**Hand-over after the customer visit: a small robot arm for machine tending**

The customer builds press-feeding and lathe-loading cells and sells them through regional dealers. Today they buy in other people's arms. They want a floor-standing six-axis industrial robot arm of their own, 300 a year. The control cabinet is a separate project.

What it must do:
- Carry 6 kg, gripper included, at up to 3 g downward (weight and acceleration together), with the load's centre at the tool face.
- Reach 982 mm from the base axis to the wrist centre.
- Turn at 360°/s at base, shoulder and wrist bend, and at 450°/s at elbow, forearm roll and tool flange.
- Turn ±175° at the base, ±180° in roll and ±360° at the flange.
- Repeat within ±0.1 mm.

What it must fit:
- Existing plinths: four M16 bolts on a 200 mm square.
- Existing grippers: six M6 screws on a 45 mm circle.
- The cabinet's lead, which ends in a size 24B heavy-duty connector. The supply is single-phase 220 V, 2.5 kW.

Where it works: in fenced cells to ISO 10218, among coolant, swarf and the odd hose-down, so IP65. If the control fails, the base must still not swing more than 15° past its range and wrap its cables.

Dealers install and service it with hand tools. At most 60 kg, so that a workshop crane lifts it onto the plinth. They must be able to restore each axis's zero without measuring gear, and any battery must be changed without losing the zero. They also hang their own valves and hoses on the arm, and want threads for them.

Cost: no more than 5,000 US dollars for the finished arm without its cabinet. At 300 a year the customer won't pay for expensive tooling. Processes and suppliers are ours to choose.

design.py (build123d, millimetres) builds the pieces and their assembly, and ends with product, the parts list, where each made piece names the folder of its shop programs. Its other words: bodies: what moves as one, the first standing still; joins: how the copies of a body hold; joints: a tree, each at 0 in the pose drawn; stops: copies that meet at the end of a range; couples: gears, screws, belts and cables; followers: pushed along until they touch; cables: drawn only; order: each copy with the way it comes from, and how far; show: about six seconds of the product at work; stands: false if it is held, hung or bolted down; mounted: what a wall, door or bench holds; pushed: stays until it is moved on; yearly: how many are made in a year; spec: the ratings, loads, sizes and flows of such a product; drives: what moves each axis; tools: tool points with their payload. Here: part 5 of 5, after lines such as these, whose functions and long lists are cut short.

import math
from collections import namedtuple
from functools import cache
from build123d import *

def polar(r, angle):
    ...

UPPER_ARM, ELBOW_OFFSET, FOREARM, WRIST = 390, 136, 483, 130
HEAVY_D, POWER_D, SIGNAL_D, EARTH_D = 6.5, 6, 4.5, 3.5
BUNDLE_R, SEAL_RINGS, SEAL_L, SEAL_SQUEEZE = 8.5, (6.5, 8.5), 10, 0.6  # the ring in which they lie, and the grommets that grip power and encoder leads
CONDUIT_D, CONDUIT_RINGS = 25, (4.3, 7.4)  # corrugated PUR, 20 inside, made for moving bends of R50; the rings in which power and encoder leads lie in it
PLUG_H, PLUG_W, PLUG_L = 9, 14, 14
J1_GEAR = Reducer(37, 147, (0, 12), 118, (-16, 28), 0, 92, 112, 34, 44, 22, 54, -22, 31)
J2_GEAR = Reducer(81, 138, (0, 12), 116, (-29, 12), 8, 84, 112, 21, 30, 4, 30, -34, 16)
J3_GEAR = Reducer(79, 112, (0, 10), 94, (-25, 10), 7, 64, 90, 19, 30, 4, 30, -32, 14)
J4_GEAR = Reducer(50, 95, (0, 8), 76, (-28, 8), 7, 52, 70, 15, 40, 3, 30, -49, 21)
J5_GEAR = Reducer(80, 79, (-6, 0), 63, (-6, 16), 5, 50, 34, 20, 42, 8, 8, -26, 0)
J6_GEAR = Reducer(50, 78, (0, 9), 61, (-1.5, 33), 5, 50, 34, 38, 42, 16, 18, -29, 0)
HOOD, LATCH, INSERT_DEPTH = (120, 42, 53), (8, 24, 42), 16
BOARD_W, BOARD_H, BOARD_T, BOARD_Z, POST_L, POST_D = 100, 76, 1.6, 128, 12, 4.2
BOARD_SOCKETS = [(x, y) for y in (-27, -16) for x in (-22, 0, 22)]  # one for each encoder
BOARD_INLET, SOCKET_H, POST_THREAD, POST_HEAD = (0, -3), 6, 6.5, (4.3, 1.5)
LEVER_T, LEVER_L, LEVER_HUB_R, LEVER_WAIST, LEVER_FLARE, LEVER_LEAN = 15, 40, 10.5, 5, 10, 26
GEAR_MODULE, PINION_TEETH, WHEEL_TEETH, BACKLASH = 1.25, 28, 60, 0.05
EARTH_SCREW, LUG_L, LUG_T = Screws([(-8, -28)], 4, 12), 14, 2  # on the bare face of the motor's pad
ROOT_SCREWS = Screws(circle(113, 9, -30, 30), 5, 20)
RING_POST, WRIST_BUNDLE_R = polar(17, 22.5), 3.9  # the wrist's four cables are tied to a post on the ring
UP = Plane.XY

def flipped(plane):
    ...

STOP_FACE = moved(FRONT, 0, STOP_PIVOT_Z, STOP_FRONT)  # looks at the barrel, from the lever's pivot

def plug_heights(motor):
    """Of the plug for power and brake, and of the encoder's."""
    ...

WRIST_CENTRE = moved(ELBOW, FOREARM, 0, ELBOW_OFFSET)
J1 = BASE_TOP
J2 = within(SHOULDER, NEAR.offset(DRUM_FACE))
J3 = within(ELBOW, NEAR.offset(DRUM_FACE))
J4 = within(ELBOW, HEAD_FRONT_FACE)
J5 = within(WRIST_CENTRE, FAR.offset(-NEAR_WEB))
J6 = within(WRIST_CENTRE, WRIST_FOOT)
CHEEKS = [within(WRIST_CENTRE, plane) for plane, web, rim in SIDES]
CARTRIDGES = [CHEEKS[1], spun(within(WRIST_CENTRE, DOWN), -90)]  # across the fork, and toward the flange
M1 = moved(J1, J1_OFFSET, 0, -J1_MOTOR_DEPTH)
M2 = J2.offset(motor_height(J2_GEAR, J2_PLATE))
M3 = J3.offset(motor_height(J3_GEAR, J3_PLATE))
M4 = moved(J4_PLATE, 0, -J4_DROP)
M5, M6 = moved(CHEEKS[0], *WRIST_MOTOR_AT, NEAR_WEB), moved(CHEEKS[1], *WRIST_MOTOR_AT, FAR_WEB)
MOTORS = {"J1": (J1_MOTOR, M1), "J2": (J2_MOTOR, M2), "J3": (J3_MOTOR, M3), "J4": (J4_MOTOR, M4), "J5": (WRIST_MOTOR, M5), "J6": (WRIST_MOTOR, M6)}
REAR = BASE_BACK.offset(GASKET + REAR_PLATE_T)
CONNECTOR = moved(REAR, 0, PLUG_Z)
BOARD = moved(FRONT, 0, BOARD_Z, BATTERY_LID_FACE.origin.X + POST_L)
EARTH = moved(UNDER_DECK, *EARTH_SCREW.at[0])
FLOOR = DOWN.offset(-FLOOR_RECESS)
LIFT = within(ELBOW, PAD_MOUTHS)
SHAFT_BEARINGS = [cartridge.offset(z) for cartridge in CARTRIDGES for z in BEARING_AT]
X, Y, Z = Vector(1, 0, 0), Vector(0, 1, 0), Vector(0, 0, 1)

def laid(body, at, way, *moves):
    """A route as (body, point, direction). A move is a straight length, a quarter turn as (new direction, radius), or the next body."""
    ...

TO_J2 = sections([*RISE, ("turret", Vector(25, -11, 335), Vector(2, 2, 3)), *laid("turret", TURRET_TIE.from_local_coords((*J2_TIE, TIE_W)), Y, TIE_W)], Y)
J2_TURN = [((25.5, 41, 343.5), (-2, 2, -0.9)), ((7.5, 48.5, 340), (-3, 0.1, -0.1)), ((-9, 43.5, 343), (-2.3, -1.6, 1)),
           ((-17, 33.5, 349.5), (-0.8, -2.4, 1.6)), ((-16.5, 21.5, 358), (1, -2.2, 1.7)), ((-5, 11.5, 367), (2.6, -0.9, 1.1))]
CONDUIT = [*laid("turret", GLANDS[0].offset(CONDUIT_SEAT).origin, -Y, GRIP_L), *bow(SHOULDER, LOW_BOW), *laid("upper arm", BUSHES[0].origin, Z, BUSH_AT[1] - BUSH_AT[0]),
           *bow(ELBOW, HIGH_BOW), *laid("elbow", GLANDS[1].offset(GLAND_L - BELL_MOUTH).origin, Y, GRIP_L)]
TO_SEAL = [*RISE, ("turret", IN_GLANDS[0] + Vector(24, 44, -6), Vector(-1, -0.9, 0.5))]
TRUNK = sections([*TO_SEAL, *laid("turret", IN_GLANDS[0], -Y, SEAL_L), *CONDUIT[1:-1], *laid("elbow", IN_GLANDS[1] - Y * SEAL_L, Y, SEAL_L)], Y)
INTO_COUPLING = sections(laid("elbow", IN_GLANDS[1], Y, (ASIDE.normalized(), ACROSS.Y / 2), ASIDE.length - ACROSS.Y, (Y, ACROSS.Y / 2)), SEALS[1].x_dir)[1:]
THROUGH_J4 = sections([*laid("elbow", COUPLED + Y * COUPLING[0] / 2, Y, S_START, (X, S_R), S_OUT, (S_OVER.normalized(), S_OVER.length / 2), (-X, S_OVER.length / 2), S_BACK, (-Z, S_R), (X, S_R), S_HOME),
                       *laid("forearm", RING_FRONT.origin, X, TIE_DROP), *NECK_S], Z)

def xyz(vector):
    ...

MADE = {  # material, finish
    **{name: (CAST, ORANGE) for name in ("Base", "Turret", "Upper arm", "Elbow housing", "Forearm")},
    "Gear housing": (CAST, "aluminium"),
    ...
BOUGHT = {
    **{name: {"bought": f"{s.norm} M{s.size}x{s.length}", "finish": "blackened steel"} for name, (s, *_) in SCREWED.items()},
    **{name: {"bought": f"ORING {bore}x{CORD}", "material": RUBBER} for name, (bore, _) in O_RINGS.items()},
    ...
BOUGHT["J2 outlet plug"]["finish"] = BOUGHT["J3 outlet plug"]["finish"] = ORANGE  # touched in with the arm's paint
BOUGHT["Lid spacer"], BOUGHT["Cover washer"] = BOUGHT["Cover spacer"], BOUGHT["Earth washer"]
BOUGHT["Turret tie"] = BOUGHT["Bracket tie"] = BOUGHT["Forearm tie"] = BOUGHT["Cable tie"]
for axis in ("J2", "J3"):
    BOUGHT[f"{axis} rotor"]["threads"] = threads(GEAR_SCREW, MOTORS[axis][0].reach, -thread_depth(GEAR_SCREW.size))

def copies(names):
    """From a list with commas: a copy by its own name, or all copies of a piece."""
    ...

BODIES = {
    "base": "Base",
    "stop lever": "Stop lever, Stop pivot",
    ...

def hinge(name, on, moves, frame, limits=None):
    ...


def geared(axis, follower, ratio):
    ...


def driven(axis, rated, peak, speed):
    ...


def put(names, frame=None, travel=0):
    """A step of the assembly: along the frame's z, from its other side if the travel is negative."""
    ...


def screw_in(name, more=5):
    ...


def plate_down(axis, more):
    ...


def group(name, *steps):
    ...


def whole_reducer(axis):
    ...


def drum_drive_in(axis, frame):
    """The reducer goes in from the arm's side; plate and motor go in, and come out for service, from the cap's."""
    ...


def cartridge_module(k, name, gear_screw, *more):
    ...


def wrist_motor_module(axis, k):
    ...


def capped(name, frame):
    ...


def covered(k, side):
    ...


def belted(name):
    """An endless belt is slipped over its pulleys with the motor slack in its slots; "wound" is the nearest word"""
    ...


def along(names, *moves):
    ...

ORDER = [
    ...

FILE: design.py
    # The J4 belt is hung on its reducer's pulley; the motor comes in high, enters the slack belt, and is jacked down
    group("elbow", put("Elbow housing"), *drum_drive_in("J3", J3), put("@J4 reducer", J4, 65), screw_in("J4 case screw", 10),
          along("J4 belt", (-25, 0, 0), (0, 0, 20), (-165, 0, 0)), along("@J4 motor", (0, 0, 4), (-13, 0, 0), (0, 0, 24), (-173, 0, 0)),
          screw_in("Jack screw"), *plate_down("J4", 160), screw_in("Gauge plug"), put("@ring", J4, 25), screw_in("Ring screw"), put("J4 sleeve", J4, 95), put("Tie post-2", J4, 15)),
    put("@elbow", J3, -30), screw_in("J3 arm screw", 40), screw_in("J3 outlet plug", 40),
    *[step for k in (1, 2) for step in (group(f"gland {k}", put(f"Gland-{k}"), put(f"Harness seal-{k}", J2, -20)), put(f"@gland {k}", J2, 20))],
    along("Conduit bush-1", (0, 0, -20), (0, -50, 0)), along("Conduit bush-2", (0, 0, 20), (0, -50, 0)),
    *[{"put": copies(name), "in_place": "tied"} for name in ("Cable tie", "Turret tie", "Forearm tie")],
    group("J5 reducer", put(whole_reducer("J5")), put("Wrist pulley-1", J5, -25), screw_in("J5 input set screw", 10)),
    *cartridge_module(1, "Cross", "Cross gear set screw", put("Wrist pulley-2", CARTRIDGES[0], 25), screw_in("Cross shaft set screw", 10)),
    *cartridge_module(2, "J6", "J6 gear set screw"),
    group("wrist body", put("Wrist body"), screw_in("Wrist plug"), screw_in("Grease plug")),
    group("forearm", put("Forearm"), put("J5 lip seal", M6, 45), put("Support bearing inner ring, Support bearing outer ring", M6, 40), put("Snap ring", M6, 30),
          put("@wrist body", J4, 100), put("@J5 reducer", J5, -60), screw_in("J5 case screw", 25), screw_in("J5 output screw", 110),
          put("@cartridge 2", J6, 85), screw_in("J6 cartridge screw", 35), put("@cartridge 1", J5, 75), screw_in("Cross cartridge screw", 25), put("J6 reducer input", J6, 35), screw_in("Wave generator screw", 25),
          put("J6 reducer case, J6 reducer output", J6, 40), screw_in("J6 case screw", 30), put("Tool flange", J6, 10), screw_in("Flange screw", 10)),
    put("@forearm", J4, 90),
    *[along(copy, (ROOT_SCREWS.length + 5, 0, 0), xyz((0, y, z))) for copy, (y, z) in zip(copies("Forearm screw"), ROOT_SCREWS.at)],
    # Each wrist motor is plugged outside its cheek, on leads drawn out of the neck, and then pushed home
    wrist_motor_module("J5", 1), put("@J5 motor", M5, 135), belted("Wrist belt-1"), *plate_down("J5", 30),
    wrist_motor_module("J6", 2), put("@J6 motor", M6, 135), belted("Wrist belt-2"), *plate_down("J6", 30),
    put("Wrist lid O-ring", UP, 10), put("Wrist lid", UP, 10), screw_in("Wrist lid screw"), put("Fork gasket", UP, 10), put("Lid spacer", UP, 10), put("Fork lid", UP, 10), screw_in("Fork lid screw"),
    *covered(1, "Near"), *covered(2, "Far"),
    # The wrist is plugged and tied in the open box, and the cover goes on last
    put("Coupling bracket", J4, -40), screw_in("Bracket screw", 30), put("Wrist coupling", J4, -35), screw_in("Coupling screw", 30), {"put": copies("Bracket tie"), "in_place": "tied"},
    put("Elbow gasket", J4, -10), put("Elbow cover", J4, -10), put("Cover washer", J4, -10), screw_in("Elbow cover screw"),
    *capped("Elbow cap", J3), *capped("Shoulder cap", J2),
    put("Rear gasket", REAR, 10), put("Rear plate", REAR, 10), screw_in("Rear screw"),
    put("Connector housing, Connector insert, Connector hood", REAR, 25), screw_in("Connector screw", 75),
    group("battery lid", put("Battery lid"), put("Board post", REAR, 15), put("Encoder board", BOARD, 10), screw_in("Board screw")),
    put("Battery gasket", REAR, 10), put("@battery lid", REAR, 45), screw_in("Battery lid screw"),
    put("Floor gasket", FLOOR, 15), put("Floor spacer", FLOOR, 15), put("Floor plate", FLOOR, 15), screw_in("Floor screw"),
    put("Lifting bar", LIFT, 10), screw_in("Lifting bar screw"), put("Lifting eye", LIFT, 20),
]


def bundled(planes, r, angle):
    """One cable's points along a route, at its place in the bundle."""
    return [(body, section.from_local_coords(polar(r, angle)), section.z_dir) for body, section in planes]


def socket(axis, signal, side):
    """Where a cable enters a motor's plug, from a side of the motor's own frame."""
    motor, frame = MOTORS[axis]
    middle = Vector(-(motor.frame + PLUG_H) / 2, 0, plug_heights(motor)[signal])
    face = middle + Vector(side.X * PLUG_H, side.Y * PLUG_W, side.Z * PLUG_L) / 2
    return frame.from_local_coords(face), frame.origin - frame.from_local_coords(side)


def cable(d, points, finish="black rubber"):
    return {"d": d, "finish": finish, "through": [[body, xyz(at), xyz(way.normalized())] for body, at, way in points]}


def pin(y, z):
    return "base", CONNECTOR.origin + Vector(INSERT_DEPTH, y, z), X


def header(place):
    return "base", BOARD.from_local_coords((*place, BOARD_T + SOCKET_H)), X


# Each encoder lead leaves the board in a loop along a side of the rear box, so that the battery lid is drawn out a hand's width and turned with all of them plugged
SERVICE_R, SERVICE_DROP = 16, 5
SERVICE_LOOPS = [(0, -54), (6, -49), (0, 54), (0, -59), (6, 49), (0, 59)]  # straight out of its socket, and the side along which it hangs


def service_loop(k):
    (out, y), place = SERVICE_LOOPS[k], BOARD_SOCKETS[k]
    moves = (out, (Y * math.copysign(1, y), SERVICE_R), abs(y - place[0]) - 2 * SERVICE_R, (-Z, SERVICE_R), SERVICE_DROP, (X, SERVICE_R), (Z, SERVICE_R))
    return laid(*header(place), *filter(None, moves))


def lead(axis, signal, body, side, *between):
    """A motor's power and brake cable from the connector, or its encoder cable from the board. The wrist's are parted at their coupling."""
    k, d = int(axis[1]) - 1, SIGNAL_D if signal else MOTORS[axis][0].lead_d
    start, place = service_loop(k) if signal else [pin(14 * k - 42, 0)], 2 * (k - 2) + signal
    if k < 2:
        way = bundled(TO_J2, (HEAVY_D if signal else SIGNAL_D) / 2, 180 * signal) if k else []
    else:
        in_seal = [SEAL_RINGS[signal]] * 2
        rings = [BUNDLE_R] * len(TO_SEAL) + in_seal + [CONDUIT_RINGS[signal]] * (len(CONDUIT) - 2) + in_seal
        way = [at for section, r in zip(TRUNK, rings) for at in bundled([section], r, 45 * place)]
    end = [*[(body, Vector(at), Vector(way)) for at, way in between], (body, *socket(axis, signal, side))]
    if k < 4:
        return [cable(d, [*start, *way, *end])]
    to_plug = [*bundled(INTO_COUPLING[:2], SEAL_RINGS[signal], 45 * place), *bundled(INTO_COUPLING[2:], CONDUIT_RINGS[signal], 45 * place)]
    return [cable(d, [*start, *way, *to_plug]), cable(d, [*bundled(THROUGH_J4, WRIST_BUNDLE_R, 90 * place), *end])]


TOOL_POINT = xyz(WRIST_CENTRE.origin - Z * WRIST)
LEVER_THROW = 2 * LEVER_LEAN

product = {
    "name": "Six-axis industrial robot arm, 6 kg, 982 mm",
    "yearly": 300,
    "pieces": {name: {"folder": name.lower().replace(" ", "_"), "material": material, "finish": finish} for name, (material, finish) in MADE.items()} | BOUGHT,
    "bodies": {body: copies(names) for body, names in BODIES.items()},
    "joins": [[*copies(pair), "press"] for pair in (
        "J1 sleeve, Gear housing", "J4 sleeve, J4 ring", "J1 lip seal, Turret", "J4 lip seal, J4 ring", "J5 lip seal, Forearm", "Cartridge seal-1, Cartridge-1", "Cartridge seal-2, Cartridge-2",
        "Dowel-1, Base", "Dowel-2, J1 reducer output", "Dowel-3, J2 reducer output", "Dowel-4, J3 reducer output", "Dowel-5, J4 ring",
        "Harness seal-1, Gland-1", "Harness seal-2, Gland-2", "Support bearing outer ring, Forearm", "Stop pivot, Stop lever", "Grommet-1, Base", "Grommet-2, Turret", "Grommet-3, Elbow housing",
        *[f"{copy}, {seat}" for name, seat in (("Board post", "Battery lid"), ("Conduit bush", "Upper arm"), ("Stop buffer", "Stop block")) for copy in copies(name)],
        *[f"Shaft bearing {ring} ring-{n + 1}, {seat}-{n // 2 + 1}" for n in range(len(SHAFT_BEARINGS)) for ring, seat in (("inner", "Bevel shaft"), ("outer", "Cartridge"))])]
    + [[*copies(pair), "snap"] for pair in ("Circlip-1, Cartridge-1", "Circlip-2, Cartridge-2", "Snap ring, Forearm", "J4 sleeve, J4 ring")]
    + [[*copies(pair), "tie"] for pair in ("Cable tie, Tie post-1", "Forearm tie, Tie post-2", "Turret tie, Tie post-3", "Bracket tie, Coupling bracket")],
    # The ranges are the controller's; on J2 (100 forward, 70 back) and J3 (100 up, 75 down) they are safety-rated soft limits. The arm works only inside a guarded cell
    "joints": [
        hinge("J1", "base", "turret", J1, [-175, 175]),
        hinge("J2", "turret", "upper arm", J2, [-100, 70]),
        hinge("J3", "upper arm", "elbow", J3, [-75, 100]),
        hinge("J4", "elbow", "forearm", J4, [-180, 180]),
        hinge("J5", "forearm", "wrist", CHEEKS[1], [-200, 30]),
        hinge("J6", "wrist", "flange", J6, [-360, 360]),
        hinge("stop lever", "base", "stop lever", STOP_FACE, [0, LEVER_THROW]),
        *[hinge(body, on, body, frame) for body, on, frame in (
            ("J1 input", "base", J1), ("J1 rotor", "base", M1), ("J2 rotor", "turret", M2), ("J3 rotor", "elbow", M3), ("J4 input", "elbow", J4), ("J4 rotor", "elbow", M4),
            ("J5 input", "forearm", J5), ("J5 rotor", "forearm", flipped(M5)), ("J6 input", "wrist", J6), ("cross shaft", "wrist", CARTRIDGES[0]), ("J6 rotor", "forearm", M6))],
    ],
    "stops": [{"joint": "stop lever", "at": at, "between": copies(f"Stop lever, Stop buffer-{k}")} for at, k in ((0, 2), (LEVER_THROW, 1))],
    "followers": [{"joint": "stop lever", "between": copies("Stop lever, Turret"), "pushed": True}],
    "couples": [
        geared("J1", "J1 input", J1_GEAR.ratio),
        {"follows": "J1 rotor", "drive": "J1 input", "ratio": -WHEEL_TEETH / PINION_TEETH, "between": copies("J1 pinion, J1 wheel")},
        geared("J2", "J2 rotor", J2_GEAR.ratio),
        geared("J3", "J3 rotor", J3_GEAR.ratio),
        geared("J4", "J4 input", -J4_GEAR.ratio),
        {"follows": "J4 rotor", "drive": "J4 input", "between": copies("J4 motor pulley, J4 pulley"), "belt": "J4 belt-1"},
        geared("J5", "J5 input", -J5_GEAR.ratio),
        {"follows": "J5 rotor", "drive": "J5 input", "between": copies("Motor pulley-1, Wrist pulley-1"), "belt": "Wrist belt-1"},
        geared("J6", "J6 input", -J6_GEAR.ratio),
        {"follows": "cross shaft", "drive": "J6 input", "ratio": -1, "between": copies("Mitre gear-1, Mitre gear-2")},
        {"follows": "J6 rotor", "drive": "cross shaft", "between": copies("Motor pulley-2, Wrist pulley-2"), "belt": "Wrist belt-2"},
    ],
    "drives": [driven("J1", 98, 245, 360), driven("J2", 206, 612, 360), driven("J3", 98, 245, 450), driven("J4", 25, 56, 450), driven("J5", 22, 43, 360), driven("J6", 14, 34, 450) | {"with": "J5"}],
    "tools": [{"on": "Tool flange-1", "at": TOOL_POINT, "payload_kg": 6}],
    # The controller has its own cabinet, on 220 V single phase, 2.5 kW, behind a 16 A breaker. Its rails reach the arm through the base's connector:
    #   motor power, 3 x 220 V from six servo stages: J1 4.8 A (14 peak) and J2 5.3 (16) on U V W PE of 1.0 mm2; J3 3.6 (11), J4 1.6 (4.8), J5 and J6 1.1 (3.3) on 0.75 mm2; one screened cable each;
    #     J1's stage is locked to 4,740 rpm and 3.9 N m, whatever the controller asks, since the base's end stop is built for these
    #   brakes, 24 V from the cabinet's supply through one relay each, 0.3 to 0.5 A: two more cores of 0.34 mm2 in each motor's cable
    #   encoders, 5 V 0.6 A from the servo stages: one cable to the encoder board, which fuses it and its two cells, each behind a diode, and one on to each encoder with 5 V, the cell's 3.6 V and one RS-485 pair;
    #     each encoder also reports its motor's thermal protector
    #   earth: 2.5 mm2 from the connector's PE contact to the lug on the gear housing, and in each motor's cable to its frame and link; upper arm and wrist hold nothing live but sheathed cable
    # The stop buttons on pendant and cabinet give a stop of category 1: the servo stages brake the arm to rest into their resistor, and after 0.5 s the safety relay
    # opens their two safe-torque-off channels and the brake relays. The motors' brakes only hold, or stop the arm when the mains fail. The arm has no fan and no other sensor.
    "cables": [
        *lead("J1", False, "base", -Y, ((-70, -42, 90), (1, 0, 0.4))), *lead("J1", True, "base", -Y, ((-100, -54, 135), (1, 0, 0)), ((-52, -52, 82), (0.6, 0, -1))),
        *lead("J2", False, "turret", -X, *J2_TURN), *lead("J2", True, "turret", Z),
        *lead("J3", False, "elbow", Y, ((36, -18, 860), (0, 0.3, -1))), *lead("J3", True, "elbow", Z, ((36, -8, 860), (0, 0.3, -1)), ((44, 18, 782), (0.1, 0.4, -1))),
        *lead("J4", False, "elbow", Y), *lead("J4", True, "elbow", Y),
        *lead("J5", False, "forearm", -Y, ((422, -19, 888.5), (1, 0, 0)), ((437, -19, 894.5), (1, 0, 1))), *lead("J5", True, "forearm", Z, ((415, 0, 912), (1, 0, 0.2))),
        *lead("J6", False, "forearm", -Y, ((422, 11, 903.5), (1, 0, 0)), ((437, 11, 897.5), (1, 0, -1))), *lead("J6", True, "forearm", Z, ((415, -8, 881), (1, -0.1, -0.2))),
        cable(CONDUIT_D, CONDUIT, "#303032 plastic"),
        cable(POWER_D, [pin(42, 8), ("base", CONNECTOR.origin + Vector(90, 30, 40), Z), (*header(BOARD_INLET)[:2], -X)]),
        cable(EARTH_D, [pin(42, -8), ("base", CONNECTOR.origin + Vector(95, 42, 50), X + Z * 2), ("base", EARTH.from_local_coords((-LUG_L, 0, LUG_T)), X)], "#b5c21c plastic"),
    ],
    "order": ORDER,
    "show": [
        {"move": {"J1": -45, "J2": -35, "J3": -5, "J5": -40, "J6": 90}, "seconds": 1.2},
        {"move": {"J2": -55, "J3": -8, "J5": -63}, "seconds": 0.6},
        {"move": {"J2": -20, "J3": 10, "J5": -10}, "seconds": 0.7},
        {"move": {"J1": 70, "J2": 10, "J3": -10, "J4": 180, "J5": -90, "J6": -90}, "seconds": 1.5},
        {"move": {"J2": -25, "J3": 20, "J5": -85}, "seconds": 0.7},
        {"move": {"J1": 0, "J2": 0, "J3": 0, "J4": 0, "J5": 0, "J6": 0}, "seconds": 1.4},
    ],
    "stands": False,
    "mounted": ["Base-1"],
    "spec": {"grams": 50000, "volts": 220, "watts": 2500, "ip": 65, "mates": [["Tool flange-1", "PCD 45"], ["Base-1", "holes 200"]],
             "loads": [{"on": "Tool flange-1", "newtons": 180, "way": [0, 0, -1], "at": TOOL_POINT}]},  # the payload at 3 g
}
